**Background**

A hospitality equipment brand leases robots to restaurant chains and has them made under contract. Its customers are short of floor staff and want a self-driving food delivery robot with four trays. It carries orders from kitchen to table, among guests, chairs and children. It should have a friendly face that answers to touch.

**Goals**

- Carry 10 kg on each tray. Each tray takes two 220 mm plates side by side, with 160 mm clear above.
- Keep every tray surface between 300 and 1,100 mm above the floor.
- Travel at 1.2 m/s. Fully laden, climb a 5 degree ramp, also on wet tile (friction 0.3), and cross 10 mm floor strips.
- Run 13 hours on a charge. Staff swap the battery without tools.
- Trays come off without tools for cleaning.
- Find its way by its own sensors and by the infrared markers already on many ceilings.

**Constraints**

- Turn on the spot in a 700 mm aisle. Height up to 1,450 mm, mass up to 65 kg unladen.
- Stay upright when someone leans on a tray's edge with 200 N.
- The emergency stop follows ISO 13850, works with no software running, and halts the laden robot from full speed within 1 m.
- Stop on touching a foot or chair leg ahead.
- Switched off, it can be pushed on the level with 30 N.
- A 0.3 litre spill must not reach the power electronics.
- Volume is 6,000 a year. Factory cost is at most EUR 2,500, with tooling spread over three years.
- The maker builds commercial appliances. It has no welding line, and assembly is by hand with simple jigs.

## Design

**What the ramp and the leaning hand ask**

1. **Loads.** I budget 55 kg empty, so 95 kg or 932 N laden. On 5 degrees gravity takes 932 × sin 5° = 81 N and rolling about 19 N. That is 100 N, or 4.3 N m a wheel at 86 mm radius. A 10 mm strip taken from rest needs an estimated 340 N. The leaning hand puts 200 N at 230 mm from the centre line.

**Turning in the aisle without losing grip**

2. **Two driven wheels on the centre line, four casters round them.** The farthest point of the head is then 302 mm from the turning centre, a circle of about 605 mm. With the driven axle 170 mm forward, the tail would sweep 170 + 268 = 438 mm, a circle of 876 mm, which the aisle forbids.

3. **Hub motors.** A geared motor would lie inboard, where linkage and battery must stand. A 126 mm direct-drive motor fits inside the 172 by 46 mm wheel. It gives 7 N m rated and 18 N m peak, against 4.3 on the ramp and 340/2 × 0.086 = 14.6 at the strip. At 133 rpm it makes 1.2 m/s. Two 6003-2RS bearings, 30 mm between centres, carry the hub. They are the sealed type, as their own lips are their only seals. A tyre that bears 250 N at full spring travel and skids sideways loads the outer one with 250 × (0.7 × 86/30 + 1/2) = 627 N. The motor's leads leave through the hollow axle, so its M16 nut gets only 35 N m.

4. **Arms that press the tyres down.** Each spring gives 90 N. Through a lever of 192/150 = 1.28, and with the wheel's own weight, each tyre bears 150 N.
   - On a vertical slide, wet tile would give 0.3 × 300 = 90 N, and the ramp needs 100.
   - Stiffer springs would need 333 N on the tyres. The casters would keep 207 N, and 207 × 0.108 = 22 N m does not resist the hand's 24.
   - So two 60 mm arms a side point at a centre 150 mm ahead of the axle and level with it. Then 86/150 = 0.57 of the driving force presses the tyres down: 90/(1 − 0.3 × 0.57) = 109 N.

5. **Low chassis, stock casters.** The 6 mm steel chassis plate lies 36 mm above the floor, to keep weight low. The casters are 68 mm high, so they stand in die-cast domes above it. They are unsprung stock units, which the cost aim favours.

**Open trays that people can lean on**

6. **Two plates with a slot between.** The lidar must see shins and chair legs, so it hangs at 174 to 215 mm, in a slot round the front and sides of the base. On the head it would look over them. Four 20 mm steel posts cross the slot inside its core and carry an 8 mm aluminium deck plate.

7. **A pillar in front and one behind.** Trays cantilevered from one column would load its foot with 4 × 98 N × 0.21 m = 82 N m from the food alone. Corner posts would block the sides, where guests reach in. With two pillars each ledge carries half a tray, and the sides stay open for 422 mm. Each pillar is two 40 by 20 mm aluminium extrusions, bolted and pinned into a folded steel foot, since the maker does not weld.

8. **Trays held by headed pegs.** A hand at 230 mm lifts the far side with up to 200 × (230 − 90)/180 = 156 N, so a tray that only rests would flip. Each tray drops over four pegs, slides 12 mm under their heads and latches. A die-cast frame inside the ABS carries the food. With all of it at the middle that is 98 × 360/4 = 8,800 N mm on two 26 by 6 mm bars, or 28 MPa.

**Seeing, greeting, stopping**

9. **Senses.** Two depth cameras under the slot look 32 degrees outward and 15 up. A third, in the neck, looks down, and an infrared camera looks at the ceiling. A contact edge lies in the hollow front bumper.

10. **Head.** A 10.1 inch touch screen, lit ears and touch electrodes make the face. The front pillar alone carries the head, which reaches back over the top tray without touching the rear pillar.

11. **Stop without software.** The button's contacts drop relays that load each motor with resistors: 120 N in all at 1.2 m/s, below the 210/(1 + 0.7 × 0.57) = 150 N that dry tyres hold. Later the windings are shorted. Friction brakes cost more but also hold the robot on a ramp, so each wheel must have one of at least 81/2 × 0.086 = 3.5 N m, spring-applied as the windings are shorted, half a second after the button, with a hand release behind the hatch. A knob there opens the motors' own braking circuits, and pushing will then need both.

12. **Cables and spills.** Cables cross the slot inside its core and climb inside the pillars. Motor cables hang in a loop that follows the suspension. Foam strips close the deck cover's seams with the liners, and a 7 mm rubber curb rims the cable opening above the power board.

**Making 6,000 a year**

- Shells, trays and covers: injection-moulded ABS (PC-ABS for the head top), mostly 3 mm, with drafted ribs and bosses. The front and rear panels are fed on their faces, then sanded and painted.
- Domes, arms, carriers, hubs, ledges, tray frames: die-cast A380. Bearing and pin bores are machined afterwards.
- Chassis plate, deck plate, pillar feet: laser-cut. Smaller brackets: blanked, most of them from galvanised sheet.
- Uprights and pivot blocks: sawn and drilled. Axles, posts and spacers: turned.
- Bumper, tyres and mats: compression moulded.
- Bought: motors, bearings, dampers, casters, battery, computer, sensors, display, switches.

**Assembly and service**

1. Build wheels, linkages and casters on the bench, and fix them to the chassis plate.
2. Add battery bay, boards, lower cameras and posts.
3. Hang roof, lidar and slot cover from the deck plate, and lower it onto the posts.
4. Add pillars, cross members, panels, computer and head.
5. Fit liners, deck cover, ledges and skirts, then battery, hatch and trays.

For service, a wheel drops out downward with its carrier once its cable is cut from its tie and unplugged, and three pins are drawn.

**Check against the brief**

- Payload: met for the frame. With all the food over one plate's centre, 110 mm out, the nearer bar takes 98 × 200/180 = 109 N, or 63 MPa against about 160 at yield. But missed for lasting use of the tray. Its ABS near corners and keyholes is estimated to reach its lasting limit at about 100 N. That leaves no margin over 98 N, so a larger die-cast frame must relieve it; how far its arms must reach is to be worked out and tested.
- Plates and clear height: met. The mat is 490 by 400 mm, with 183 mm clear above it where the plates stand. There is less at the front edge of the top tray, where the head's underside comes down.
- Tray heights: met, 340 to 975 mm.
- Aisle and height: met, at 605 mm and 1,290 mm.
- Mass: budgeted at 55 kg, to be weighed.
- Speed: met. 1.2 m/s is 14 rad/s, which at 1 N m/A takes about 14 V of the pack's 25.2.
- Ramp: to be tested at the final weight, 109 N against 100 on wet tile, with little left to gather speed. Downhill in the wet, about 77 N of braking and 19 N of rolling drag face 81 N, which leaves 15 N to slow 95 kg. So the controller holds the robot to 0.3 m/s on every ramp down in its map, and braking that the controller steers through the motors then stops it in about 0.3 m.
- 10 mm strip: dry, 350 N of grip against 340, to be tested. Missed at full speed until the caster domes are thicker, and on wet tile. Can the buyer have strips there bevelled to 5 degrees?
- Leaning hand: missed near the rim until glides are added, and to be tested further in with empty trays. At 230 mm it is 240 N × 0.108 = 26 N m against 24, with the casters at their worst angle. Nearer the rim, at up to 200 × 0.142 = 28 N m, two casters lift, and the far wheel's spring must ease before the robot tips over. The tray's own strength under the hand is to be tested. A side push of about 20 N at the head already begins to lift two casters, so glides under the skirt's sides, clear of 10 mm strips, must catch a fall; their reach is to be worked out and tested.
- 13 hours: missed with all electronics and lights at full draw, and to be tested with lights and screen dimmed. The pack holds 645 Wh, or 50 W on average. Electronics and lights can draw 40, and the stop loop with the drivers' controllers 0.2 × 25.2 = 5. That leaves 5, before converter losses, for driving and for holding the brakes open, so these may draw current only on the move. Driving laden takes 19 × 1.2 = 23 at the wheels, so how far lights and screen must dim, or the pack grow, is to be worked out.
- Tool-free battery and trays: met, with a thumb screw and finger latches.
- Finding its way: by lidar and cameras, and by the ceiling markers, to be tested on site.
- Emergency stop: independent of software. An estimated 0.6 m laden is to be tested. A yellow label lies round the red button, as ISO 13850 is not met without that background. The stop circuit's performance level, at least c by that standard, has yet to be calculated. Missed on a 5 degree ramp, where the robot creeps on until it has brakes. On the way down at 0.3 m/s the resistors give only 120 × 0.3/1.2 = 30 N, so after the button or the contact edge it first gains speed for half a second, to about 0.44 m/s over 0.2 m. With brakes, the 15 N left on wet tile then need 95 × 0.44²/(2 × 15) = 0.6 m more, or 0.8 m in all, to be tested.
- Touch ahead: covered over the front 150 degrees, all but about 12 mm of the width at each side; to be tested. A touch sets off the same braking as the button, so from full speed the robot pushes on for about 0.6 m. The controller must slow it near people and chairs, to a speed still to be settled. The bumper runs on to the skirt's side joints, and the contact edge in it as far as the bumper's bonded ends; a bumper that ended 70 mm ahead of the joints would leave about 30 mm a side. Nothing looks to the rear, and a child may step onto floor just scanned, so the controller turns the robot on the spot and never reverses it.
- Pushing: about 19 N laden, to be tested.
- Spill: to be tested.
- Face that answers to touch: provided.
- Volume and no welding: met by the processes above.
- Cost: not costed, so EUR 2,500 is not shown. Parts, labour and tooling, spread over 18,000 robots, must be priced before release. Stock casters, and one ledge and one cross member used eight times each serve the cost aim; the brakes do not.

Still to be cured: stopped on a 5 degree ramp, the robot creeps at about 0.16 m/s until its wheels have brakes, and where these fit beside the hub motors is to be worked out. A 10 mm strip hit at full speed brings the caster domes near yield by estimate, so they must be thickened until repeated hits leave them sound.

The brakes with their hand release, the thicker domes, the glides and the larger tray frames are not in the model that follows, and all of them hold up its release, as do the power budget, the pricing and the buyer's answer on wet strips. Their weight draws on the 9 N left on the wet ramp.

design.py (build123d, millimetres) builds the pieces and their assembly, and ends with product, the parts list, where each made piece names the folder of its shop programs. Its other words: bodies: what moves as one, the first standing still; joins: how the copies of a body hold; joints: a tree, each at 0 in the pose drawn; loops: pins that close a linkage; followers: pushed along until they touch; rolls: how it runs on the floor; springs: their two ends; order: each copy with the way it comes from, and how far; show: about six seconds of the product at work; along: threaded on before the wire is fixed; limbs: a latch, tab or flap that bends as part of its piece; carries: the load of its use; yearly: how many are made in a year; spec: the ratings, loads, sizes and flows of such a product; drives: what moves each axis; tools: tool points with their payload; harnesses: wires and cables with their ends, holds and runs, cut to length. Part 1 of 4:

FILE: design.py
"""Four-tray restaurant delivery robot. The face looks toward -y; the robot's own left is +x."""

import functools
import math
from itertools import accumulate

from build123d import *


SIDES = (1, -1)
WALL = 3
THIN_WALL = 2.5
SEAM = 0.6
BOND = 0.1
DRAFT = 1
RIB = 1.8
CLEAR = {3: 3.4, 4: 4.5, 5: 5.5, 6: 6.6}
BOSS_D, BOSS_PILOT, BOSS_CLEAR = 7, 2.8, 4  # for 3.5 thread-forming screws
WELL_D = 8.5

# Skirt, lidar slot and camera fascia
SKIRT_R, SKIRT_Z = 265, 33
SKIRT_KNEE, SKIRT_FOOT_R, SKIRT_FLANGE_R = (263.5, 62), 259.5, 247
SKIRT_FRONT_TOP, SKIRT_REAR_TOP, SKIRT_RISE = 146, 178, (0, 120)
SKIRT_SCREW_R, SKIRT_SCREW_ANGLES = 243, (20, 62, 84)
SKIRT_RIB_ANGLES, SKIRT_RIB_TOP = {-1: range(5, 80, 10), 1: (31, 43, 55)}, 104  # from the centre line of the front and the rear skirt
FINGER_ANGLES, SKIRT_LAP = (47, 60, 73, 85, 97, 120, 135, 148), 7  # from the front
BUMPER_R, BUMPER_TOP, BUMPER_END = 272, 86, -2
BUMPER_BEVEL, BUMPER_BEVEL_EDGE = 0.45, ((25, 84.7), (45, 85.2), (62, 84.2), (76, 81.9), (92, 75.5))  # degrees a mm of depth; z, degrees from the front
BUMPER_SKIN, BUMPER_HOLLOW, BUMPER_HOLLOW_X = 2.8, (41, 77), 259.2
EDGE_Z, EDGE_H, EDGE_ARC = (50, 62), 5, 150  # the contact edge in the bumper's hollow
EDGE_TAIL, EDGE_HOLE = (9, 5), 10  # its socket passes through the skirt
HATCH_W, HATCH_Z = 244, 42
HATCH_RECESS, HATCH_RECESS_Z = (84, 24), (96, 150)
CHARGE_Z = 122
SWITCH_ANGLE, SWITCH_Z, SWITCH_HOLE, SWITCH_GRIP = 5, 80, 19.2, 3.35
RIM_H, RIM_CHAMFER = 17, 8
SLOT_FLOOR, SLOT_TOP = SKIRT_FRONT_TOP + RIM_H, 215
CORE_NOSE, CORE_FLANK, CORE_R, CORE_REAR_ANGLE = (60, -137), (186, -26), 243, 14
GRILLE_ALONG, GRILLE_Z, GRILLE_PITCH, GRILLE_HOLE = 58, 189, 7.5, 2.8
BANK_R, BANK_END = 256, 95  # the bank's foot, and where its crest reaches the slot's roof
TAIL_SCOOP, TAIL_SCOOP_ARC = ((249.4, 210), (249.8, 204.6), (254.5, 196), (258, 196), (258, 210)), 50  # in the bank above the hatch: radius, z
HUMP_TOP, HUMP_W, HUMP_L = 192, 60, (166, 76)
FASCIA_EDGE = ((0, 129), (16, 127), (40, 107), (137, 107), (169, 146.7), (168.5, 168))  # x, z
FASCIA_SCREW, FASCIA_TAB_Z = (146, -186), 149
EYE_AT, EYE_YAW, EYE_PITCH = (66, -235, 129), 32, 15
EYE_WINDOW, WINDOW_T = (74, 17), 1
LIDAR_Y, LIDAR_D, LIDAR_H, LIDAR_PITCH = -146, 72, 41, (46, 30)
ROOF_R, BAND_R = 252, 261
ROOF_SCREWS = [(s * x, y) for x, y in ((120, -42), (110, 175)) for s in SIDES]
CORE_WINDOW = ((38, -84), (44, -107), (73, -107), (84, -20), (140, 2), (184, 2), (205, 92), (205, 120), (60, 150))

# Pillars
BODY_R, DECK_TOP, NECK_Z, LINER_Y = 268.5, 310, 992, 211
# Edge of the white panels: z, degrees from the centre line, and how far the liner rolls in from there in x and z
WAIST_EDGE = ((284, 93), (290, 72), (297, 53), (303, 43.5), (310, 38))
LINER_FOOT = (296, 34.6, 4, 0)
PILLAR_EDGE = ((322, 34, 5, 0), (343, 31.3, 8, 0), (375, 29.3, 10, 0), (435, 28.2, 11, 0), (520, 27.8, 11, 0), (620, 27.9, 11, 0),
               (720, 28.5, 11, 0), (820, 29.8, 11, 0), (910, 31.6, 10, 0))
FRONT_EDGE = (*PILLAR_EDGE, (992, 33.8, 9, 0), (1060, 34, 9, 0), (1130, 24, 12, 12), (1160, 0, 0, 30))
REAR_EDGE = (*PILLAR_EDGE, (985, 33.2, 12, 0), (1040, 32.8, 15, 8), (1080, 30, 20, 22), (1110, 23.5, 22, 42), (1131, 12.5, 14, 58), (1138, 0, 0, 64))
LINER_SCREW_X, LINER_SCREW_Z, LINER_WELL = 103, range(404, 917, 128), 9
REAR_TOP_SCREW = (94, 1096, 22)  # x, z, depth of the well
WAIST_SCREW = (205, 140, 262)
PANEL_SCREW_X, PANEL_RIBS = 38, (-80, -20, 20, 80)
LEADER_WALL, LEADER_Z = 4, (272, 968)
DECK_SCREW, DECK_WELL = (112, 186), 11
DECK_GASKET, DECK_SEAM = (316, 5.5, 1.5), 1  # the foam is squeezed by a third

# Head
FACE_SLOPE, CHIN = 51, (0, -294, 1063)
FACE = Plane(CHIN, x_dir=(1, 0, 0), z_dir=(0, -math.sin(math.radians(FACE_SLOPE)), math.cos(math.radians(FACE_SLOPE))))
FACE_FLAT, HEAD_WALL = 140, 3.7
# Side view, y and z: upper and lower edge of the white shell, and the underside of the arch
CROWN_LINE = ((-170, 1208), (-132, 1232), (-83, 1248), (-20, 1253), (60, 1248), (158, 1238), (210, 1233))
ARCH_LINE = ((-225, 950), (-221.5, 992), (-214, 1033), (-204, 1068), (-191, 1103), (-172, 1138), (-145, 1173), (-106, 1207), (-55, 1229), (0, 1233),
             (60, 1231), (176, 1226), (215, 1224))
VAULT_LINE = ((-213, 950), (-211, 992), (-204, 1033), (-182, 1091), (-160, 1126), (-131, 1160), (-102, 1183), (-60, 1202), (-10, 1208))
# Stations round the white shell, from the throat to the canopy's tip: lower edge, upper edge, flare under the chin
HEAD_STATIONS = (((0, -268.5, 992), (0, -296.5, 1060), 28), ((56, -262.5, 992), (55, -294, 1063), 30.5), ((109, -245.5, 992), (100, -285, 1074), 33.5),
                 ((150, -222.5, 992), (130, -269, 1094), 31), ((158, -204, 1068), (144, -240.5, 1129), 0), ((162, -172, 1138), (149, -206, 1172), -2),
                 ((165, -137, 1182), (151, -170, 1208), -3), ((166, -92, 1215), (152, -112, 1240), -3), ((163, -35, 1232), (149, -40, 1253), -3),
                 ((153, 42, 1232), (139, 39, 1250), -3), ((134, 106, 1229), (121, 97, 1244), 0), ((101, 149, 1227), (92, 133, 1240), 0),
                 ((56, 170, 1226), (52, 151, 1238), 0), ((28, 175.4, 1226), (26, 155.6, 1238), 0), ((14, 176.6, 1226), (13, 156.6, 1238), 0),
                 ((0, 177, 1226), (0, 157, 1238), 0))
# Edge of the head liner, and where it meets the vault
VAULT_STATIONS = (((146, -225, 950), (135, -213, 950)), ((149, -221.5, 992), (138, -211, 991)), ((156, -204, 1068), (144, -194, 1064)),
                  ((160, -172, 1138), (146, -158, 1129)), ((163, -137, 1182), (147, -123, 1167)), ((164, -92, 1215), (147, -80, 1195)),
                  ((161, -35, 1232), (144, -32, 1207)), ((151, 42, 1232), (135, 40, 1208)), ((132, 105, 1229), (119, 99, 1208)),
                  ((100, 147, 1227), (91, 137, 1208)), ((55, 168, 1226), (52, 157, 1208)), ((0, 175, 1226), (0, 164, 1208)))
HEAD_TOP_PLAN = ((0, -295.5), (55, -293), (100, -284), (130, -267.5), (144, -240), (149, -205), (151, -168), (152, -112), (149, -40), (139, 39),
                 (121, 96), (92, 131), (52, 149), (26, 153.6), (13, 154.6), (0, 155))
HEAD_OPENING = ((122.5, 43), (122.5, 320), (100, 380), (55, 406))  # across and up the face
BROW_UP = 220
FOREHEAD_LINE = ((-146, 1246), (-128, 1252.5), (-100, 1255.5), (-70, 1256.5), (-42, 1256.8), (-15, 1256.5))
EAR_LINE = ((-138, 1259), (-115, 1280), (-88, 1290), (-62, 1280), (-40, 1265), (-15, 1257.5))
NAPE_LINE = ((20, 1254.5), (60, 1251), (110, 1246), (158, 1241), (200, 1237))
EAR_RISE = (0, 0, 0, 0, 0, 0, 0, 0.01, 0.05, 0.14, 0.3, 0.5, 0.72, 0.92, 1, 0.8, 0.3)  # share of the ear's height, each 10 mm from the centre line
EAR_LENS_X, EAR_LENS_ARC = 145, ((-120, 1266), (-88, 1277), (-60, 1269))
SCREEN_UP, GLASS_W, GLASS_H = 122, 278, 188
DISPLAY, DISPLAY_PITCH, ACTIVE_AREA, GASKET_T = (230, 149, 8), (150, 110), (217, 136), 1  # 10.1 inch
NECK_WINDOW, NECK_VIEW = (110, 22), Plane(FACE.from_local_coords((0, 4, -34)), x_dir=(1, 0, 0), z_dir=-FACE.y_dir)
TOP_CAMERA_Y, TOP_CAMERA_Z = -35, 1261
STOP_Y, STOP_Z, STOP_DISH = 45, 1247, 48
STOP_LUG = (1.6, 9.7)  # width and reach of the lug that keeps the switch from turning
TOUCH_TAIL, TOUCH_TAIL_X = (0.4, 12, 12), 118.5
BEZEL_TAPE = ((0, 3), (55, 7), (98, 21), (124, 42), (132, 58))  # across and up the face
HEAD_SCREWS = [(s * 74, y) for y in (-5, 95) for s in SIDES]
CHIN_SCREW = (70, 24)
HEAD_VENTS, VENT_D = [(0, 168), *[(s * 151, -42) for s in SIDES]], 4

# Trays
TRAY_H, TIERS = 18, (180, 200, 200)
TRAY_Z = tuple(accumulate((tier + TRAY_H for tier in TIERS), initial=326))
TRAY_X, TRAY_Y, TRAY_LIPS = 250, 205, (140, 55)
TRAY_OVAL, TRAY_CORNER_R = 420, 100
TRAY_FLOOR, TRAY_COVER_T, MAT_T = 13, 3, 1.5
MAT_GROOVE, MAT_PITCH, MAT_BORDER = (3, 0.4), 12, 18
TRAY_LIGHT_Y, TRAY_LIGHT_H = 155, TRAY_FLOOR - THIN_WALL
TRAY_SCREWS = [(s * x, y) for x, y in ((160, -162), (222, 0), (160, 162)) for s in SIDES]
PEG, PEG_NECK, PEG_HEAD, PEG_THREAD = (90, 180), (8, 6), (13, 3.1), (6, 9)  # shoulder screw DIN 923 M6 x 6
TRAY_SLIDE, KEY_SLOT, KEY_EYE, KEY_LIP = 12, 9, 14.4, 2.6  # keyholes: the tray drops over the pegs and slides under their heads
KEY_FLOAT = 1  # the front keyholes place the tray, the rear ones are so much wider
LED_BACK = 5  # from the tray's edge to the wall that carries the light strip
TRAY_BAR, TRAY_ARM, TRAY_FRAME_T = 26, (230, 100), 6
DETENT, DETENT_D, DETENT_BALL, DETENT_STROKE, DETENT_SUNK = (62, 184), 8, 6.5, 1.9, 1.2
DETENT_SEAT = (8, 120)
LATCH_ARM, LATCH_CUT, LATCH_NOSE = (52, 18), 1.5, 1.8  # a tongue of the tray cover, the cut round it, and its lap on the ledge
LATCH_TOOTH, LATCH_PLAY, LATCH_LIFT = (18, 14, 3), 0.3, 6  # the tooth is also its push button; lift in degrees
LEDGE_BOSS_H, CONTACT_Y = 11, 190
LEDGE_W, LEDGE_Y, LEDGE_H, LEDGE_SCREW_UP = 230, 167, 14, 12
CONTACT = (20, 8)
SENSOR_UP, SENSOR_FACE = 55, (20, 8)
MATRIX_SIZE, MATRIX_UP = (256, 64), 20
MATRIX_SKIN, MATRIX_GAP = 1.2, 0.3  # the dots lie 1.5 behind the panel's face, at a pitch of 4

# Frame
CHASSIS_R, CHASSIS_Z, CHASSIS_T = 254, 36, 6
CHASSIS_TOP = CHASSIS_Z + CHASSIS_T
PLATE_R, PLATE_Z, PLATE_T = 256, 228, 8
PLATE_TOP = PLATE_Z + PLATE_T
CABLE_WAY, CABLE_WAY_Y, CURB_T, CURB_H = (90, 92, 14), -18, 2.5, 7
POST_D, POSTS = 20, [(s * x, y) for x, y in ((58, -92), (190, 105)) for s in SIDES]
UPRIGHT, UPRIGHT_X, UPRIGHT_TOP = (40, 20), 70, 1112
UPRIGHT_Y = LINER_Y + WALL + UPRIGHT[1] / 2
UPRIGHT_BACK = UPRIGHT_Y + UPRIGHT[1] / 2
FRAME_X = UPRIGHT_X + UPRIGHT[0] / 2
REAR_UPRIGHT_TOP = 1035
FOOT_T, FOOT_SCREWS = 4, [(s * 75, y) for y in (168, 198) for s in SIDES]
FRAME_PIN, SMALL_PIN = (6, 28), (4, 12)  # spring pins ISO 8752
FOOT_BOLT_Z, FOOT_PIN_Z = (272, 362), (256, 416)
HEAD_BOLT_Z, HEAD_PIN_Z = (1071, 1088), (1055, 1104)
SHEET_T = 2
CROSS = (176, 56)
CANOPY_Z, CANOPY_BOLTS, CANOPY_PINS = 1230, ((173, -28), (195, -35)), ((158, -27), (209, -29))  # up the face, out of the face
BATTERY, BATTERY_Y = (124, 216, 90), 24
BAY_T, BAY_SCREWS = 1.5, [(s * 78, y) for y in (42, 92) for s in SIDES]
BAY_TOP = CHASSIS_TOP + BATTERY[2] + 1 + BAY_T
BAY_END, LATCH_Z = 234, 152
BAY_WALL_END, FREEWHEEL_BODY, FREEWHEEL_BUSH = 220, (28, 46), 6
FREEWHEEL = Plane((83, BAY_WALL_END + 4, 92), x_dir=(-1, 0, 0), z_dir=(0, 1, 0))  # the switch's shoulder, on a flange of the bay behind the hatch
DOCK_Z, DOCK_PITCH = 112, 38
DOCK = Plane((0, BATTERY_Y - BAY_T, DOCK_Z), x_dir=(1, 0, 0), z_dir=(0, -1, 0))
CAMERA, CAMERA_PITCH, EYE_SETBACK, EYE_FOOT = (90, 25, 25), 45, 4.5, (18, 10)
NECK_CAMERA, TOP_CAMERA_PITCH = (32, -34), 24  # up the face, out of the face
DISPLAY_SOCKET_UP, HEAD_BOARD_UP = 82, 142
WAIST_FOOT, BAND_LEAD = 14, (236, 0)
CLINCH = {3: (4.2, 6.3, 1.5), 4: (5.4, 7.9, 2), 5: (6.4, 8.7, 2)}  # shank, body and height of the self-clinching nuts

# Boards
BOARD_T, BOARD_HOLE, BOARD_MARGIN, STANDOFF_D, STANDOFF_H = 1.6, 3.2, 4.5, 4.2, 8
BOARDS = {"Power board": (130, 80), "Wheel driver": (120, 88), "Motion board": (100, 64), "Computer": (102, 146), "Tray board": (62, 36), "Head board": (90, 48)}
BOARD_PLACES = {
    "Power board": [Pos(0, -36, CHASSIS_TOP + STANDOFF_H)],
    "Wheel driver": [Pos(0, y, BAY_TOP - BAY_T + STANDOFF_H) * Rot(0, 0, turn) for y, turn in ((79, 0), (173, 180))],
    "Motion board": [Pos(0, 74, PLATE_TOP + STANDOFF_H)],
    "Computer": [Pos(-165, 0, PLATE_TOP + STANDOFF_H)],
    "Tray board": [Pos(0, UPRIGHT_BACK + SHEET_T - STANDOFF_H, z + SENSOR_UP) * Rot(90, 0, 0) for z in TRAY_Z],
    "Head board": [Location(FACE) * Pos(0, HEAD_BOARD_UP, -DISPLAY[2] - STANDOFF_H) * Rot(0, 180, 0)],
}

# Running gear
WHEEL_D, WHEEL_W, WHEEL_X, HUB_D = 172, 46, 205, 138
AXLE_Z = WHEEL_D / 2
HUB_BORE, HUB_FACE, HUB_SCREW_R = 126, 19.5, 66
BEARING, BEARING_AT = (17, 35, 10), 10  # 6003-2RS
JOURNAL_D, HOUSING_D = BEARING[0] - 0.01, BEARING[1] - 0.02  # g6 under the standing rings, N7 round the turning ones
AXLE_END, AXLE_BORE, STATOR_SEAT = -77, 9, 22  # the seat is knurled
AXLE_COLLAR = (25, -9, -7)  # the stator is pressed home against it
ENCODER_RING, ENCODER_SEAT, ENCODER_GAP = (37, 45, 3), (45.04, 2), 0.8  # the seat is bored with the bearing's
END_FLOAT = 0.2  # behind the outer bearing, so that the cover never preloads the pair
# Both arms of a side point at one centre, level with the axle and 150 ahead of it. So 0.57 of the driving force presses the tyre down and
# relieves the casters, and 0.57 of the braking force goes back to the casters and keeps the robot level
ARM_X, ARM_L, ARM_H, ARM_CENTRE = 157, 60, 20, (-150, AXLE_Z)
KNUCKLES, TAIL = ((-25, 70), (-25, 120)), (42, 60)  # y, z
ARM_SLOPES = tuple(math.degrees(math.atan2(z - ARM_CENTRE[1], y - ARM_CENTRE[0])) for y, z in KNUCKLES)
PIVOTS = tuple(tuple(Vector(knuckle) - Vector(ARM_L, 0).rotate(Axis.Z, slope))[:2] for knuckle, slope in zip(KNUCKLES, ARM_SLOPES))
KNUCKLE_SWING = (-6.8, 6.3)  # the carrier on the lower arm over the damper's stroke: 15.5 each way at the wheel
ARM_HALF, FORK_IN = 12.5, 27.4
BLOCK, BLOCK_Y = (2 * ARM_HALF, 36, 75), -92
BLOCK_SCREWS, BLOCK_PINS = [(s * 5, s * 11) for s in SIDES], [(-s * 7, s * 12) for s in SIDES]
CLEVIS_IN, CLEVIS_T, CLEVIS_L, CLEVIS_EYE, CLEVIS_PITCH = 28, 5, 48, 28, 32
PIN_D, BUSH_D = 10, 12
DAMPER_TOP = PLATE_Z - CLEVIS_EYE
CASTER_D, CASTER_TRAIL, CASTER_H, CASTER_PITCH, CASTER_PLATE_T = 50, 17, 68, 44, 3
CASTERS = [(sx * 125, sy * 162) for sy in (-1, 1) for sx in SIDES]
DOME_R, DOME_EAR_R, DOME_EARS = 43, 54, (60, 180, 300)  # the caster lifts its dome, so the ears stand evenly round it


# ---------------------------------------------------------------- features that many pieces share

UP = (Align.CENTER, Align.CENTER, Align.MIN)
DOWN = (Align.CENTER, Align.CENTER, Align.MAX)


def lean(height, degrees=DRAFT):
    return abs(height) * math.tan(math.radians(degrees))


def polar(radius, degrees):
    return radius * math.cos(math.radians(degrees)), radius * math.sin(math.radians(degrees))


def corners(across, along):
    return [(sx * across / 2, sy * along / 2) for sy in SIDES for sx in SIDES]


def both_sides(half):
    """Points of the +x half, followed by their mirror images on the way back."""
    half = [tuple(p) for p in half]
    return half + [(-p[0], *p[1:]) for p in reversed(half) if abs(p[0]) > 1e-6]


def facing(origin, way, x_dir=None):
    return Plane(origin, x_dir=x_dir or ((0, 1, 0) if abs(Vector(way).X) > 0.99 else (1, 0, 0)), z_dir=way)


def outline(points, radius=0, plane=Plane.XY):
    """A polygon with rounded corners."""
    with BuildSketch(plane) as sketch:
        Polygon(*points, align=None)
        if radius:
            fillet(sketch.vertices(), radius)
    return sketch.sketch


def turned(points, arc=360, start=0):
    """A profile of (radius, z) revolved about z."""
    with BuildPart() as part:
        revolve(outline(points, plane=Plane.XZ), Axis.Z, arc)
    return part.part.rotate(Axis.Z, start)


def stud(plane, d, length, draft=DRAFT):
    """A drafted round that is d across on the plane and grows along its normal."""
    with BuildPart(plane) as part:
        Cone(d / 2, d / 2 + length * math.tan(math.radians(draft)), length, align=UP)
    return part.part


def pad(plane, width, length, radius, height, draft=DRAFT):
    """A rounded rectangle that narrows as it rises from the plane."""
    with BuildPart() as part:
        for rise, less in ((0, 0), (height, lean(height, draft))):
            with BuildSketch(plane.offset(rise)):
                if radius:
                    RectangleRounded(width - 2 * less, length - 2 * less, radius - less)
                else:
                    Rectangle(width - 2 * less, length - 2 * less)
        loft(ruled=True)
    return part.part


def bores(plane, spots, d, depth):
    """Plain holes that go from the plane against its normal."""
    with BuildPart(plane) as part:
        with Locations(*spots):
            Cylinder(d / 2, depth, align=DOWN)
    return part.part


def blind_hole(plane, d, depth, core, drilled):
    """A tapped hole below the plane: the thread, then the tap drill with its point."""
    return plane * turned([(0, 0), (d / 2, 0), (d / 2, -depth), (core / 2, -depth), (core / 2, -drilled), (0, -drilled - 0.3 * core)])


def across(edges, closing, reach=300):
    """A side-view line, closed through the given corners and run right across the robot."""
    with BuildPart() as part:
        with BuildSketch(Plane.YZ):
            with BuildLine():
                add(edges)
                Polyline(edges[-1] @ 1, *closing, edges[0] @ 0)
            make_face()
        extrude(amount=reach, both=True)
    return part.part


def shifted(points, by):
    """A line of points moved square to itself, to its right."""
    points = [Vector(p) for p in points]
    ways = [(points[min(k + 1, len(points) - 1)] - points[max(k - 1, 0)]).normalized() for k in range(len(points))]
    return [(p.X + by * w.Y, p.Y - by * w.X) for p, w in zip(points, ways)]


def skin(rails, inset=0):
    """A smooth sheet lofted through rails, each given for the +x half; inset moves it square to itself."""
    closed = abs(Vector(rails[0][0]).X) < 1e-6
    rails = [[Vector(p) for p in both_sides(rail[::-1] if closed else rail)] for rail in rails]
    guide = rails[len(rails) // 2] + rails[len(rails) // 2][:closed]
    along = list(accumulate(((b - a).length for a, b in zip(guide, guide[1:])), initial=0))
    curves = [Edge.make_spline(rail, periodic=closed, parameters=along) for rail in rails]
    sheet = Shell.make_loft([Wire([curve]) for curve in curves]).face()
    if inset:
        rails = [[p + sheet.normal_at(p) * inset for p in rail] for rail in rails]
        sheet = Shell.make_loft([Wire([Edge.make_spline(rail, periodic=closed, parameters=along)]) for rail in rails]).face()
    return sheet


def cast_fillets(part, radius, chosen=lambda edge: True):
    """Rounds the inside corners of the casting in hand."""
    fillet([edge for edge in part.part.edges() if chosen(edge) and edge.is_interior], radius)


def within(blank, sheet, point):
    """That part of the blank which lies on the point's side of the sheet."""
    with BuildPart() as part:
        add(blank)
        split(bisect_by=sheet, keep=Keep.BOTH)
    return next(solid for solid in part.solids() if solid.is_inside(point))


# ---------------------------------------------------------------- pillars: white panels, black liners, deck cover

def on_body(radius, degrees, z, end):
    y, x = polar(radius, degrees)
    return Vector(x, end * y, z)


def liner_screws(end):
    """Where the liner's wells meet the panel's bosses."""
    spots = [(LINER_SCREW_X, z, LINER_WELL) for z in LINER_SCREW_Z] + [REAR_TOP_SCREW] * (end > 0)
    return [facing((s * x, end * (LINER_Y + deep + THIN_WALL), z), (0, end, 0)) for x, z, deep in spots for s in SIDES]


def panel_screws(end):
    """Where the panel's bosses meet the cross members and the waist brackets."""
    spots = [(PANEL_SCREW_X, UPRIGHT_BACK + SHEET_T, z + SENSOR_UP) for z in TRAY_Z[::2]] + [WAIST_SCREW]
    return [facing((s * x, end * y, z), (0, end, 0)) for x, y, z in spots for s in SIDES]


def panel(end, edge, top):
    inside = BODY_R - WALL
    wall = [(BODY_R, top), (BODY_R, SLOT_TOP + 6), (BODY_R - 4, SLOT_TOP), (inside - 3.5, SLOT_TOP + 1.5), (inside, SLOT_TOP + 7), (inside, top)]
    cut = skin([[on_body(r, row[1], row[0], end) for row in WAIST_EDGE + edge] for r in (inside - 10, BODY_R + 10)])
    with BuildPart() as half:
        add(turned(wall, 180, 90 - 90 * end))
        Box(600, SEAM, 2400, mode=Mode.SUBTRACT)
    with BuildPart() as fittings:
        for seat in liner_screws(end) + panel_screws(end):
            add(stud(seat, BOSS_D, 45, 0.6))
        for x in PANEL_RIBS:
            add(pad(facing((x, end * (math.sqrt(inside ** 2 - x ** 2) + 2), 620), (0, -end, 0)), RIB, 700, 0, 11, 0.6))
        Cylinder(inside + 1, 2400, mode=Mode.INTERSECT)
    with BuildPart() as part:
        add(within(half.part, cut, (0, end * (BODY_R - 1), 600)))
        add(fittings.part)
        for seat in liner_screws(end) + panel_screws(end):
            add(stud(seat, BOSS_PILOT, math.sqrt(inside ** 2 - seat.origin.X ** 2) - abs(seat.origin.Y), -0.5), mode=Mode.SUBTRACT)
    return part.part


def make_front_panel():
    return panel(-1, FRONT_EDGE, NECK_Z - SEAM / 2)


def make_rear_panel():
    middle, half, floor = TRAY_Z[-1] + SENSOR_UP + MATRIX_UP, MATRIX_SIZE[1] / 2 + 2, BODY_R - MATRIX_SKIN
    with BuildPart() as window:  # the dot matrix shines through a thin, unpainted field of the white wall, which tapers into it
        add(turned([(floor - 2, middle - half - 8), (floor, middle - half), (floor, middle + half), (floor - 2, middle + half + 8)], 180))
        add(pad(facing((0, 220, middle), (0, 1, 0)), MATRIX_SIZE[0] - 2, 2 * MATRIX_SIZE[1], 0, 50), mode=Mode.INTERSECT)
    (low, high), inside = LEADER_Z, BODY_R - WALL
    with BuildPart() as leader:  # a thicker wall between the outer ribs leads the melt to the thin field
        add(turned([(inside + 1, low), (BODY_R - LEADER_WALL, low + 10), (BODY_R - LEADER_WALL, high - 10), (inside + 1, high)], 180))
        Box(2 * PANEL_RIBS[-1], 600, 2400, mode=Mode.INTERSECT)
    with BuildPart() as part:
        add([panel(1, REAR_EDGE, 1200), leader.part])
        add(window.part, mode=Mode.SUBTRACT)
    return part.part


def liner(end, edge, top):
    reach = BODY_R - WALL - SEAM / 2
    rims = [(on_body(reach, angle, z, end), Vector(-dx, 0, -dz)) for z, angle, dx, dz in (LINER_FOOT, *edge)]
    bottom, middle = DECK_TOP - 6, (0, end * (LINER_Y + 10), 600)
    blanks = []
    for inset in (0, WALL):
        with BuildPart() as blank:
            with Locations((0, 0, bottom - inset)):
                Cylinder(reach + inset / 10, top - bottom + 2 * inset, align=UP)
            split(bisect_by=facing((0, end * (LINER_Y + inset), 0), (0, end, 0)))
        rails = [[rim + roll.normalized() * inset + roll * (0.2 * t + 0.8 * max(t, 0) ** 4) + Vector(0, (end * (LINER_Y + inset) - rim.Y) * t, 0)
                  for rim, roll in rims] for t in (-0.8, -0.4, 0, 0.33, 0.62, 0.86, 1.06)]
        blanks.append(within(blank.part, skin(rails), middle))
    with BuildPart() as room:
        add(blanks[1])
        add([stud(seat.reverse(), WELL_D + 4, 30) for seat in liner_screws(end)], mode=Mode.SUBTRACT)
    with BuildPart() as toes:  # they carry the deck on into the corners beside the pillar
        add([pad(facing((s * 151, end * (LINER_Y + 0.2), DECK_TOP - 3.5), (0, end, 0)), 16, THIN_WALL, 0, 14, -DRAFT) for s in SIDES])
        Cylinder(reach, 700, mode=Mode.INTERSECT)
    wall = facing((0, end * (LINER_Y - 1), 0), (0, -end, 0), (end, 0, 0))
    with BuildPart() as part:
        add([blanks[0], toes.part])
        add(room.part, mode=Mode.SUBTRACT)
        for seat in liner_screws(end):
            add([stud(seat.reverse().offset(THIN_WALL), WELL_D, 30), bores(seat, [(0, 0)], BOSS_CLEAR, WALL)], mode=Mode.SUBTRACT)
        add(bores(wall, [(s * UPRIGHT_X, z + LEDGE_SCREW_UP) for z in TRAY_Z for s in SIDES], 6, 6), mode=Mode.SUBTRACT)
        if end > 0:
            with BuildSketch(wall):
                with Locations(*[(0, z + SENSOR_UP) for z in TRAY_Z]):
                    SlotOverall(*(size + SEAM for size in SENSOR_FACE))  # the tray sensors lie flush in these
                with Locations(*[(0, z - 8) for z in TRAY_Z]):
                    SlotOverall(14, 8)  # leads of the tray contacts
            extrude(amount=-6, mode=Mode.SUBTRACT)
    return part.part


def make_front_liner():
    return liner(-1, FRONT_EDGE, NECK_Z - SEAM / 2)


def make_rear_liner():
    return liner(1, REAR_EDGE, 1200)


def deck_body(inset):
    reach = BODY_R - WALL - SEAM / 2 + inset / 3
    with BuildPart() as part:
        for z, across_r, along_r in ((272, 277, 298), (287, 265, 290), (301, 253, 281), (DECK_TOP, 240, 268)):
            with BuildSketch(Plane.XY.offset(z - inset * (z - 260) / (DECK_TOP - 260))):
                Ellipse(along_r - inset * (DECK_TOP + 4 - z) / 36, across_r - inset * (DECK_TOP + 4 - z) / 36, rotation=90)
        loft()
        Cylinder(reach, 700, rotation=(0, 0, 90), mode=Mode.INTERSECT)
    return part.part


def make_deck_cover():
    seats = [Plane((x, y, PLATE_TOP)) for x, y in corners(2 * DECK_SCREW[0], 2 * DECK_SCREW[1])]
    with BuildPart() as part:
        add(deck_body(0))
        add(deck_body(WALL), mode=Mode.SUBTRACT)
        add(pad(Plane.XY.offset(270), 600, 2 * (LINER_Y - DECK_SEAM + lean(DECK_TOP - 270, 0.6)), 0, 45, 0.6), mode=Mode.INTERSECT)
        under = [facing((x, y, DECK_TOP - 2), (0, 0, -1)) for x, y in ((-80, 0), (80, 0), (0, -100), (0, 0), (0, 100))]
        add([pad(p, RIB, 400, 0, 8) for p in under[:2]] + [pad(p, 420, RIB, 0, 7) for p in under[2:]])
        add([stud(seat, 15, DECK_TOP - PLATE_TOP - 1) for seat in seats])  # screw wells under the lowest ledges
        add([stud(seat.offset(WALL), DECK_WELL, 80) for seat in seats], mode=Mode.SUBTRACT)
        add([bores(seat.offset(WALL), [(0, 0)], CLEAR[4], WALL) for seat in seats], mode=Mode.SUBTRACT)
    return part.part


def make_deck_gasket():  # closed-cell foam that keeps spills out of the seam between liner and deck cover
    length, high, thick = DECK_GASKET
    with BuildPart() as part:
        extrude(outline(both_sides([(length / 2, -high), (length / 2, 2 - high), (length / 2 - 9, 0)]), 0.5), thick, dir=(0, 0, 1))
    return part.part


def make_well_plug():
    r = DECK_WELL / 2 + lean(DECK_TOP - PLATE_TOP - WALL) + 0.1
    return turned([(0, -6), (r - 1, -6), (r, -4), (r, 0), (8.5, 0), (8, 1), (0, 1)])


# ---------------------------------------------------------------- head

def on_face(up, out=0):
    """Side-view y and z of a point that lies so far up the face and so far out of it."""
    point = FACE.from_local_coords((0, up, out))
    return point.Y, point.Z


def under_crown(inset=0):
    start = on_face(FACE_FLAT, -inset)
    line = shifted([on_face(FACE_FLAT), *CROWN_LINE], inset)[1:]
    edges = [Edge.make_line(on_face(-60, -inset), start), Edge.make_spline([start, *line], [polar(1, FACE_SLOPE), polar(1, -5.5)])]
    return across(edges, [(210, 900), (-335, 900)])


def over_arch(inset=0, bottom=NECK_Z + SEAM / 2):
    with BuildPart() as part:
        add(across([Edge.make_spline(shifted(ARCH_LINE, inset))], [(215, 1320), (-340, 1320), (-340, 950)], 250))
        split(bisect_by=Plane.XY.offset(bottom))
    return part.part


@functools.cache
def head_body(inset):
    """The white shell as a solid, or the room in it."""
    rails = []
    for t in (-0.3, -0.05, 0.2, 0.45, 0.7, 0.92, 1.12):
        rail = []
        for low, high, flare in HEAD_STATIONS:
            out = Vector(high[:2]).normalized() * flare
            rail.append(Vector(low) + (Vector(high) - out - Vector(low)) * t + out * max(t, 0) ** 2.7)
        rails.append(rail)
    with BuildPart() as blank:
        add(over_arch(inset / 6, NECK_Z + SEAM / 2 - inset))
        add(under_crown(inset), mode=Mode.INTERSECT)
    return within(blank.part, skin(rails, inset), (0, -220, 1100))


def neck_opening(grow):
    """Cut the way that the neck camera looks, parallel to the face."""
    end = (NECK_WINDOW[0] - NECK_WINDOW[1]) / 2
    with BuildPart() as part:
        with BuildSketch(NECK_VIEW):
            SlotArc(Edge.make_three_point_arc((-end, -2), (0, 0), (end, -2)), NECK_WINDOW[1] + 2 * grow)
        extrude(amount=32)
    return part.part


def head_shell_moulding():
    seats = [facing(FACE.from_local_coords((s * CHIN_SCREW[0], CHIN_SCREW[1], -DISPLAY[2])), FACE.z_dir) for s in SIDES]
    with BuildPart() as part:
        add(head_body(0))
        add(head_body(HEAD_WALL), mode=Mode.SUBTRACT)
        with BuildSketch(FACE.offset(5)) as opening:  # leaves a ledge for the glass and the head top
            Polygon(*both_sides(HEAD_OPENING), align=None)
            fillet(opening.vertices().sort_by(Axis.Y)[2:], 40)
            fillet(opening.vertices().group_by(Axis.Y)[0], 5)
        extrude(amount=-280, taper=0.6, mode=Mode.SUBTRACT)
        add([stud(seat, 14, DISPLAY[2] - 1) for seat in seats])
        add([stud(seat.offset(THIN_WALL), 9.5, 10) for seat in seats], mode=Mode.SUBTRACT)
        add([bores(seat.offset(WALL), [(0, 0)], CLEAR[4], WALL) for seat in seats], mode=Mode.SUBTRACT)
    return part.part


def make_head_shell():
    with BuildPart() as part:
        add(head_shell_moulding())
        add(neck_opening(0), mode=Mode.SUBTRACT)
    return part.part


def make_neck_window():
    with BuildPart() as part:
        add(neck_opening(-BOND))
        add(head_body(0.6), mode=Mode.INTERSECT)
        add(head_body(WALL), mode=Mode.SUBTRACT)
    return part.part


def vault_body(inset):
    rails = []
    for t in (-0.4, 0, 0.4, 0.8, 1.15):
        roll = 0.55 * t + 0.45 * max(t, 0) ** 3
        rails.append([(a[0] + (b[0] - a[0]) * roll, a[1] + (b[1] - a[1]) * t, a[2] + (b[2] - a[2]) * t) for a, b in VAULT_STATIONS])
    line = [*shifted(VAULT_LINE, -inset)[:-1], (VAULT_LINE[-1][0], VAULT_LINE[-1][1] + inset)]
    edges = [Edge.make_spline(line, [polar(1, 89), (1, 0)]), Edge.make_line(line[-1], (200, line[-1][1]))]
    with BuildPart() as blank:
        add(across(edges, [(200, 1300), (-300, 1300), (-300, 960)], 200))
        add(over_arch(SEAM / 2 - inset / 6, 970), mode=Mode.SUBTRACT)
        split(bisect_by=Plane.XY.offset(NECK_Z + SEAM / 2 - inset))
    return within(blank.part, skin(rails, inset), (0, 0, 1220))


def make_head_liner():
    seats = [facing((x, y, CANOPY_Z - SHEET_T), (0, 0, -1)) for x, y in HEAD_SCREWS]
    with BuildPart() as part:
        add(vault_body(0))
        add(vault_body(WALL), mode=Mode.SUBTRACT)
        add([stud(seat, WELL_D + 4, 18) for seat in seats])
        add([stud(seat.offset(THIN_WALL), WELL_D, 20) for seat in seats], mode=Mode.SUBTRACT)
        add([bores(seat.offset(WALL), [(0, 0)], BOSS_CLEAR, WALL) for seat in seats], mode=Mode.SUBTRACT)
        add([stud(facing((x, y, CANOPY_Z), (0, 0, -1)), VENT_D, 30) for x, y in HEAD_VENTS], mode=Mode.SUBTRACT)
    return part.part


@functools.cache
def scalp(inset):
    """Bezel, forehead, ears and canopy top as one solid, lofted from side to side."""
    start, brow = on_face(-30, WALL - inset), on_face(BROW_UP, WALL - inset)
    rim = both_sides(HEAD_TOP_PLAN)
    with BuildPart() as plan:
        for z, narrow in ((1030, 1), (1300, 0.98)):
            with BuildSketch(Plane.XY.offset(z - inset)):
                with BuildLine():
                    half = shifted([rim[-1], *rim], -inset)[1:len(HEAD_TOP_PLAN) + 1]
                    Spline(*both_sides([(x * narrow, y) for x, y in half[::-1]]), periodic=True)
                make_face()
        loft(ruled=True)
    sections = []
    for k in range(1 - len(EAR_RISE), len(EAR_RISE)):
        crest = [Vector(a) + (Vector(b) - Vector(a)) * EAR_RISE[abs(k)] for a, b in zip(FOREHEAD_LINE, EAR_LINE)]
        line = [brow, *shifted([on_face(BROW_UP, WALL), *crest, *NAPE_LINE], inset)[1:]]
        lead = (Vector(line[1]) - Vector(brow)).length
        top = Edge.make_spline(line, [polar(lead, FACE_SLOPE), polar(30, -5.5)], parameters=[0, 1, 2, 3, 4, 5, 6, 7.2, 8.6, 10.3, 11.9, 13.3], scale=False)
        rest = Wire.make_polygon([line[-1], (200, 1035 - inset), (start[0], 1035 - inset), start, brow], close=False)
        sections.append(Plane.YZ.offset(10 * k) * Wire([top, *rest.edges()]))
    with BuildPart() as part:
        add(Solid.make_loft(sections))
        add(plan.part, mode=Mode.INTERSECT)
    return part.part


def ear_notch(side, grow):
    (y0, z0), (y1, z1), (y2, z2) = EAR_LENS_ARC
    with BuildPart() as part:
        with BuildSketch(Plane.YZ.offset(side * (EAR_LENS_X - grow))):
            with BuildLine():
                arc = ThreePointArc((y0 - grow, z0 - grow), (y1, z1 - grow), (y2 + grow, z2 - grow))
                Polyline(arc @ 1, (y2 + grow + 2, 1300), (y0 - grow - 2, 1300), arc @ 0)
            make_face()
        extrude(amount=20, dir=(side, 0, 0))
    return part.part


def make_head_top():
    camera, dish = Plane((0, TOP_CAMERA_Y, TOP_CAMERA_Z)), Plane((0, STOP_Y, STOP_Z))
    seats = [Plane((x, y, CANOPY_Z)) for x, y in HEAD_SCREWS]
    with BuildPart() as room:
        add(scalp(THIN_WALL))
        add(camera * turned([(0, -THIN_WALL), (29, -THIN_WALL), (56, -12), (0, -12)]))
    with BuildPart() as fittings:
        add([stud(seat, BOSS_D, 30) for seat in seats] + [stud(dish.offset(-THIN_WALL), STOP_DISH + 2.4, 14, 40)])
        add([pad(Plane((s * (HEAD_OPENING[1][0] - 2), -45, 1246)), 1.4, 20, 0, 30, -0.6) for s in SIDES])  # they centre the white shell
        add(scalp(1), mode=Mode.INTERSECT)
    with BuildPart() as part:
        add(scalp(0))
        add(camera * turned([(0, 0), (30, 0), (56, -9), (0, -9)]))
        add(room.part, mode=Mode.SUBTRACT)
        add(under_crown(), mode=Mode.SUBTRACT)
        add(fittings.part)
        add([stud(Plane((s * 17, STOP_Y, CANOPY_Z)), 3.5, STOP_Z - CANOPY_Z - 2) for s in SIDES])  # they take a blow on the button to the canopy plate
        add([stud(dish, STOP_DISH, 14, 40), bores(dish, [(0, 0)], 16.2, WALL)], mode=Mode.SUBTRACT)  # 16 mm panel hole with its keyway, IEC 60947-5-1
        with Locations(dish):
            Box(STOP_LUG[0] + 0.1, STOP_LUG[1] + 0.1, WALL, align=(Align.CENTER, Align.MIN, Align.MAX), mode=Mode.SUBTRACT)
        add([bores(camera.offset(1), [(0, 0)], 50.4, 2.1), bores(camera, [(0, 0)], 26, 6)], mode=Mode.SUBTRACT)
        add([stud(seat, BOSS_PILOT, 22.5 - lean(seat.origin.Y, 4.5), -0.5) for seat in seats], mode=Mode.SUBTRACT)
        extrude(glass_outline(SEAM / 2).moved(Location(FACE.offset(WALL + 2))), 8, dir=-FACE.z_dir, mode=Mode.SUBTRACT)
        add([ear_notch(s, 0) for s in SIDES], mode=Mode.SUBTRACT)
    return part.part


def glass_outline(grow):
    x, y = GLASS_W / 2 + grow, GLASS_H / 2 + grow
    quarter = [(0, y), (0.85 * x, y), (0.99 * x, 0.88 * y), (x, 0)]
    with BuildSketch() as sketch:
        with BuildLine():
            for sx, sy in corners(2, 2):
                Bezier(*[(sx * a, SCREEN_UP + sy * b) for a, b in quarter])
        make_face()
    return sketch.face()


def make_face_glass():
    """The touch panel: its sensor is laminated to the back of the glass, and its tail passes beside the display."""
    with BuildPart() as part:
        extrude(glass_outline(0).moved(Pos(0, 0, GASKET_T)), WALL - GASKET_T, dir=(0, 0, 1))
        with Locations((TOUCH_TAIL_X, SCREEN_UP, GASKET_T)):
            Box(*TOUCH_TAIL, align=DOWN)
    return part.part


def make_bezel_tape():  # adhesive foam that bonds the head top's bezel to the shell
    with BuildPart() as part:
        with BuildSketch():
            with BuildLine():
                chin = Spline(*both_sides(BEZEL_TAPE[::-1])[::-1])
                Line(chin @ 1, chin @ 0)
            make_face()
            add(glass_outline(1), mode=Mode.SUBTRACT)
        extrude(amount=WALL - THIN_WALL, dir=(0, 0, 1))
    return part.part


def make_face_gasket():
    """Adhesive foam that bonds the glass to the shell and keeps dust off the display."""
    with BuildPart() as part:
        with BuildSketch():
            add(glass_outline(-0.7))
            with Locations((0, SCREEN_UP)):
                RectangleRounded(*ACTIVE_AREA, 1, mode=Mode.SUBTRACT)
            with Locations((TOUCH_TAIL_X, SCREEN_UP)):
                RectangleRounded(1.5, TOUCH_TAIL[1] + 1, 0.5, mode=Mode.SUBTRACT)
        extrude(amount=GASKET_T, dir=(0, 0, 1))
    return part.part


def make_ear_lens(side):
    with BuildPart() as part:
        add(ear_notch(side, -BOND))
        add(scalp(0), mode=Mode.INTERSECT)
        add(scalp(THIN_WALL), mode=Mode.SUBTRACT)
    return part.part


def make_top_window():
    with BuildPart() as part:
        Cylinder(25, WINDOW_T, align=DOWN)
    return part.part


# ---------------------------------------------------------------- skirt, bumper, hatch

def under_rim(rise):
    """All below the skirt's upper edge, which climbs from the front to the rear."""
    low, high = (SKIRT_RISE[0], SKIRT_FRONT_TOP + rise), (SKIRT_RISE[1], SKIRT_REAR_TOP + rise)
    edges = [Edge.make_line((-300, low[1]), low), Edge.make_spline([low, high], [(1, 0), (1, 0)]), Edge.make_line(high, (300, high[1]))]
    return across(edges, [(300, 0), (-300, 0)])


def eased(share):
    share = min(max(share, 0), 1)
    return share ** 2 * (3 - 2 * share)


def skirt_top(y):
    return SKIRT_FRONT_TOP + eased(y / SKIRT_RISE[1]) * (SKIRT_REAR_TOP - SKIRT_FRONT_TOP)


def skirt_line(inset=0):
    return [(SKIRT_FOOT_R - inset, SKIRT_Z + inset), (SKIRT_KNEE[0] - inset, SKIRT_KNEE[1]), (SKIRT_R + 0.5 - inset, SKIRT_REAR_TOP + 2)]


def skirt_screws(end):
    return [polar(SKIRT_SCREW_R, end * 90 + s * a) for a in SKIRT_SCREW_ANGLES for s in SIDES]


def radial(radius, degrees, z):
    """A level plane whose x points away from the robot's axis."""
    return Plane((*polar(radius, degrees), z), x_dir=polar(1, degrees))


def skirt_ribs(end):
    """They stiffen the wall behind the bumper and lead a blow into the chassis plate's edge."""
    foot, knee, _ = skirt_line(WALL / 2)
    edge = CHASSIS_R + SEAM / 2
    with BuildPart() as part:
        add([pad(radial(foot[0], end * 90 + s * a, foot[1] - 0.5), 14, 2.4, 0, SKIRT_RIB_TOP - SKIRT_Z, 0.55) for a in SKIRT_RIB_ANGLES[end] for s in SIDES])
        add(turned([(edge, foot[1]), foot, knee, (knee[0], SKIRT_RIB_TOP), (edge + 1, BUMPER_TOP)]), mode=Mode.INTERSECT)
    return part.part


def skirt(end):
    flange = [(SKIRT_FLANGE_R, SKIRT_Z + WALL), (SKIRT_FLANGE_R, SKIRT_Z)]
    with BuildPart() as part:
        add(turned(skirt_line() + skirt_line(WALL)[::-1] + flange, 180, 90 - 90 * end))
        add(skirt_ribs(end))
        with BuildSketch(Plane.XY.offset(SKIRT_Z)):  # screw lugs
            with Locations(*skirt_screws(end)):
                Circle(10)
        extrude(amount=WALL)
        add(bores(Plane.XY.offset(CHASSIS_Z), skirt_screws(end), CLEAR[4], WALL), mode=Mode.SUBTRACT)
        add(under_rim(0), mode=Mode.INTERSECT)
        Box(600, SEAM, 600, mode=Mode.SUBTRACT)
    return part.part


def fascia_zone(grow):
    with BuildPart() as part:
        for y, more in ((170, 1.2), (280, -0.8)):
            with BuildSketch(Plane.XZ.offset(y)) as edge:
                Polygon(*both_sides(shifted(FASCIA_EDGE, grow + more)[1:]), align=None)
                fillet(edge.vertices().filter_by_position(Axis.Y, 0, SKIRT_FRONT_TOP - 5), 4)
        loft(ruled=True)
        split(bisect_by=facing((0, -170, SLOT_FLOOR - WALL - SEAM / 2 + grow), (0, -lean(1, 0.7), 1)), keep=Keep.BOTTOM)
    return part.part


def below_knee(z):
    """The skirt's outer radius where it tucks in toward the floor."""
    return SKIRT_FOOT_R + (SKIRT_KNEE[0] - SKIRT_FOOT_R) * (z - SKIRT_Z) / (SKIRT_KNEE[1] - SKIRT_Z)


EDGE_SEAT = facing((0, -below_knee(sum(EDGE_Z) / 2), sum(EDGE_Z) / 2), (0, -1, 0))


def front_skirt_moulding():
    with BuildPart() as part:
        add(skirt(-1))
        add(fascia_zone(SEAM / 2), mode=Mode.SUBTRACT)
    return part.part


def make_front_skirt():
    with BuildPart() as part:
        add(front_skirt_moulding())
        add(bores(EDGE_SEAT.offset(2), [(0, 0)], EDGE_HOLE, 8), mode=Mode.SUBTRACT)
    return part.part


SWITCH_SEAT = Plane((*polar(SKIRT_KNEE[0] + lean(SWITCH_Z - SKIRT_KNEE[1]), SWITCH_ANGLE), SWITCH_Z), x_dir=polar(1, SWITCH_ANGLE + 90),
                    z_dir=(*polar(1, SWITCH_ANGLE), -lean(1)))


def hatch_zone(grow):
    with BuildPart() as part:
        half = [(HATCH_W / 2 - 3 + grow, HATCH_Z - grow), (HATCH_W / 2 + 1 + grow, 200)]
        extrude(outline(both_sides(half), 6 + grow, Plane.XZ.offset(-200)), 80, dir=(0, 1, 0))
    return part.part


def rear_skirt_moulding():
    with BuildPart() as part:
        add(skirt(1))
        add(hatch_zone(SEAM), mode=Mode.SUBTRACT)
        add(turned([(218, SKIRT_Z), (SKIRT_FLANGE_R + 1, SKIRT_Z), (SKIRT_FLANGE_R + 1, CHASSIS_Z), (218, CHASSIS_Z)], 52, 64))  # sill under the hatch
        add(bores(Plane.XY.offset(CHASSIS_Z), skirt_screws(1), CLEAR[4], WALL), mode=Mode.SUBTRACT)
    return part.part


def make_rear_skirt():
    with BuildPart() as part:
        add(rear_skirt_moulding())
        add(bores(SWITCH_SEAT.offset(1), [(0, 0)], SWITCH_HOLE, 8), mode=Mode.SUBTRACT)
    return part.part


MAGNET_SEATS = [facing((s * 36, BAY_END, LATCH_Z), (0, 1, 0)) for s in SIDES]


def make_battery_hatch():
    """Two magnets hold it, and two ribs back its foot against the battery; a push on one side edge tips the other out."""
    def drum(inset):
        line = [(r - inset, z) for r, z in skirt_line()]
        return turned([(0, SKIRT_Z), *line, (0, line[-1][1])])

    bodies = []
    for inset in (0, WALL):
        with BuildPart() as body:
            add(drum(inset))
            for z in HATCH_RECESS_Z:
                add(pad(facing((0, SKIRT_R - 8 - inset, z), (0, 1, 0)), *(v + 1.4 * inset - 4 for v in HATCH_RECESS), 5 + inset, 14, -20), mode=Mode.SUBTRACT)
        bodies.append(body.part)
    with BuildPart() as room:
        add(bodies[1])
        add([stud(seat, 16, 35) for seat in MAGNET_SEATS], mode=Mode.SUBTRACT)
        add([pad(facing((s * 45, BATTERY_Y + BATTERY[1] + SEAM, 56), (0, 1, 0)), RIB, 16, 0, 30, -0.6) for s in SIDES], mode=Mode.SUBTRACT)
    with BuildPart() as part:
        add(bodies[0])
        add(room.part, mode=Mode.SUBTRACT)
        add(hatch_zone(0), mode=Mode.INTERSECT)
        split(bisect_by=Plane.XY.offset(SKIRT_REAR_TOP), keep=Keep.BOTTOM)
        for seat in MAGNET_SEATS:
            add([bores(seat.reverse(), [(0, 0)], 12.2, 3), stud(seat, 10.5, 19, -DRAFT)], mode=Mode.SUBTRACT)
        add(bores(facing((0, SKIRT_R + 2, CHARGE_Z), (0, 1, 0)), [(0, 0)], 13, 8), mode=Mode.SUBTRACT)
    return part.part

def make_bumper():
    """Bonded along its upper and lower edge and at its ends; between them a soft skin spans the contact edge."""
    foot, knee, _ = [(r + BOND, z) for r, z in skirt_line()]
    (low, high), crest = BUMPER_HOLLOW, BUMPER_R - BUMPER_SKIN
    with BuildPart() as hollow:
        add(turned([(SKIRT_FOOT_R, low), (crest - 2.7, low + 1), (crest, knee[1]), (crest - 0.7, high - 1), (SKIRT_FOOT_R, high)]))
        Box(2 * BUMPER_HOLLOW_X, 600, 600, mode=Mode.INTERSECT)
    with BuildPart() as part:
        with BuildSketch(Plane.XZ) as section:
            Polygon(foot, (BUMPER_R - 6, SKIRT_Z), (BUMPER_R - 3.5, SKIRT_Z + 3), (BUMPER_R, knee[1]), (BUMPER_R - 1, BUMPER_TOP - 3),
                    (knee[0] + lean(BUMPER_TOP - knee[1]), BUMPER_TOP), knee, align=None)
            fillet(section.vertices().sort_by(Axis.X)[-2:], 4)
        revolve(axis=Axis((0, 0, 0), (0, 0, -1)), revolution_arc=180)
        with BuildSketch(Plane.YZ):
            with BuildLine():
                nose = ThreePointArc((BUMPER_END, 25), (BUMPER_END - 15, 66), (BUMPER_END - 55, 92))
                Polyline(nose @ 1, (-300, 92), (-300, 25), nose @ 0)
            make_face()
        extrude(amount=300, both=True, mode=Mode.INTERSECT)
        add(hollow.part, mode=Mode.SUBTRACT)
        for s in SIDES:  # the ends are bevelled down to the skirt
            rails = [[on_body(r, s * (angle + (BUMPER_R - r) * BUMPER_BEVEL), z, -1) for z, angle in BUMPER_BEVEL_EDGE] for r in (SKIRT_FOOT_R - 4, BUMPER_R + 4)]
            bevel = Face.make_surface_from_curves(*map(Edge.make_spline, rails))
            add(within(part.part, bevel, (0, 1 - BUMPER_R, knee[1])), mode=Mode.REPLACE)
    return part.part


def make_contact_edge():
    (r0, z0), (r1, z1) = [(below_knee(z) + BOND, z) for z in EDGE_Z]
    with BuildPart() as part:
        add(turned([(r0, z0), (r0 + EDGE_H + 0.4, z0 + 3), (r1 + EDGE_H - 0.4, z1 - 3), (r1, z1)], EDGE_ARC, -90 - EDGE_ARC / 2))
        add(bores(EDGE_SEAT.offset(1.5), [(0, 0)], EDGE_TAIL[0], EDGE_TAIL[1] + 1.5))
    return part.part


# ---------------------------------------------------------------- lidar slot

def eye(side):
    """The floor of a camera pocket: z is the way that the camera looks, y is up."""
    level = Vector(polar(1, side * EYE_YAW - 90))
    ahead, rise = polar(1, EYE_PITCH)
    return Plane((side * EYE_AT[0], *EYE_AT[1:]), x_dir=polar(1, side * EYE_YAW), z_dir=level * ahead + Vector(0, 0, rise))


def eye_pocket(side, grow):
    with BuildPart() as part:
        for out, low, wide in ((-grow, -13 - grow, 46 + grow / 2), (64, -45 - grow, 86 + grow * 1.2)):
            with BuildSketch(eye(side).offset(out)):
                Polygon(*[(side * x, y) for x, y in ((-95, low), (wide, low), (wide + (60 - low) * 0.42, 60), (-95, 60))][::side], align=None)
        loft(ruled=True)
    return part.part


@functools.cache
def base_top(inset):
    """The top of the base with its chamfered rim and both camera pockets."""
    with BuildPart() as part:
        add(stud(Plane.XY.offset(95 - inset).rotated((0, 0, 90)), 2 * (SKIRT_R + 0.7 - inset), 120, -0.6))
        add(under_rim(RIM_H - inset), mode=Mode.INTERSECT)
        rim = [e for e in part.edges() if e.bounding_box().min.Z > 150 and math.hypot((e @ 0.5).X, (e @ 0.5).Y) > 250]
        chamfer(rim, RIM_CHAMFER - 0.6 * inset)
        add([eye_pocket(s, inset) for s in SIDES], mode=Mode.SUBTRACT)
    return part.part


def core_body(inset):
    """The wedge that bridges the slot, and the humps over the wheels."""
    with BuildPart() as part:
        for z in (SLOT_FLOOR - 8, SLOT_TOP - inset):
            out = lean(SLOT_TOP - z, 3) - inset
            with BuildSketch(Plane.XY.offset(z)) as plan:
                with BuildLine():
                    x, y = polar(CORE_R, CORE_REAR_ANGLE)
                    Polyline(*both_sides([(x, y), CORE_FLANK, CORE_NOSE]))
                    ThreePointArc((-x, y), (0, CORE_R), (x, y))
                make_face()
                fillet(plan.vertices(), 14)
                offset(amount=out)
        loft(ruled=True)
        add(stud(Plane((0, LIDAR_Y, SLOT_FLOOR - 10)), LIDAR_D + 3 + 2 * inset, 70, 2), mode=Mode.SUBTRACT)
        for side in SIDES:
            for z, length, wider in ((SLOT_FLOOR - 7, HUMP_L[0] - 3.2 * inset, 4), (HUMP_TOP - inset, HUMP_L[1] - 0.7 * inset, 0)):
                with BuildSketch(Plane((side * WHEEL_X, -3, z))):
                    RectangleRounded(HUMP_W + wider - 2 * inset, length, 6 - inset)
            loft(ruled=True)
    return part.part


def bank(inset):
    """Behind the wheels the rim sweeps up into the core."""
    high = SLOT_TOP - SKIRT_REAR_TOP - RIM_H
    radius = lambda rise: BANK_R - 1.2 * inset - (BANK_R - CORE_R - 1) * rise / high
    with BuildPart() as part:
        for angle in range(0, 181, 6):
            y = polar(BANK_R, angle)[1]
            crest, toe = (high + 3) * eased(y / BANK_END) - 1 - inset, -5 - inset
            with BuildSketch(Plane((0, 0, skirt_top(y) + RIM_H), x_dir=polar(1, angle), z_dir=polar(1, angle - 90))):
                Polygon((225 - inset, toe), (radius(toe), toe), (radius(crest), crest), (225 - inset, crest), align=None)
        loft()
        split(bisect_by=Plane.XY.offset(SLOT_TOP - inset), keep=Keep.BOTTOM)
    return part.part


def grille(side):
    """The outer face of the core's flank at the middle of a speaker."""
    along = (Vector(CORE_FLANK) - Vector(CORE_NOSE)).normalized()
    out = Vector(along.Y, -along.X)
    at = Vector(CORE_NOSE) + along * GRILLE_ALONG + out * lean(SLOT_TOP - GRILLE_Z, 3)
    return Plane((side * at.X, at.Y, GRILLE_Z), x_dir=(along.X, side * along.Y, 0), z_dir=(side * out.X, out.Y, lean(1, 3)))


def grille_holes(side):
    spots = [grille(side).from_local_coords(((i - 5) * GRILLE_PITCH, (j - 2.25 + i % 2 / 2) * GRILLE_PITCH)) for i in range(11) for j in range(5)]
    with BuildPart() as part:
        with Locations(*[facing(spot + Vector(0, 2, 0), (0, -1, 0)) for spot in spots]):
            Cone(GRILLE_HOLE / 2 - 0.1, GRILLE_HOLE / 2 + 0.1, 9)
    return part.part


def fascia_screws():
    return [Plane((s * FASCIA_SCREW[0], FASCIA_SCREW[1], FASCIA_TAB_Z)) for s in SIDES]


def skirt_fingers():  # they reach down behind the skirts' upper edge
    with BuildPart() as part:
        for angle in (s * a - 90 for a in FINGER_ANGLES for s in SIDES):
            seam = skirt_top(polar(SKIRT_R, angle)[1])
            wall = SKIRT_KNEE[0] - WALL + lean(seam - SKIRT_LAP - SKIRT_KNEE[1]) - SEAM / 2
            add(pad(radial(wall - 3.5, angle, seam - SKIRT_LAP), 7, RIB, 0, RIM_H + SKIRT_LAP, -0.6))
            add(pad(radial(wall, angle, seam + 3), 4, RIB + 0.5, 0, RIM_H, -0.6))
        add(base_top(WALL / 2), mode=Mode.INTERSECT)
    return part.part


def slot_cover_moulding():
    with BuildPart() as room:
        add([base_top(WALL), core_body(WALL), bank(WALL)])
    with BuildPart() as part:
        add([base_top(0), core_body(0), bank(0)])
        add(room.part, mode=Mode.SUBTRACT)
        add([under_rim(SEAM), fascia_zone(SEAM / 2), turned(TAIL_SCOOP, TAIL_SCOOP_ARC, 90 - TAIL_SCOOP_ARC / 2)], mode=Mode.SUBTRACT)
        add(skirt_fingers())
        add([stud(seat, BOSS_D, SLOT_FLOOR - FASCIA_TAB_Z - 1) for seat in fascia_screws()])
        add([stud(seat, BOSS_PILOT, SLOT_FLOOR - FASCIA_TAB_Z - 2, -0.5) for seat in fascia_screws()], mode=Mode.SUBTRACT)
        extrude(outline(both_sides(CORE_WINDOW), 6, Plane.XY.offset(SLOT_TOP)), WALL, dir=(0, 0, -1), mode=Mode.SUBTRACT)
        add(bores(Plane.XY.offset(SLOT_TOP), ROOF_SCREWS, CLEAR[4], WALL), mode=Mode.SUBTRACT)
    return part.part


def make_slot_cover():
    with BuildPart() as part:
        add(slot_cover_moulding())
        add([grille_holes(s) for s in SIDES], mode=Mode.SUBTRACT)
    return part.part
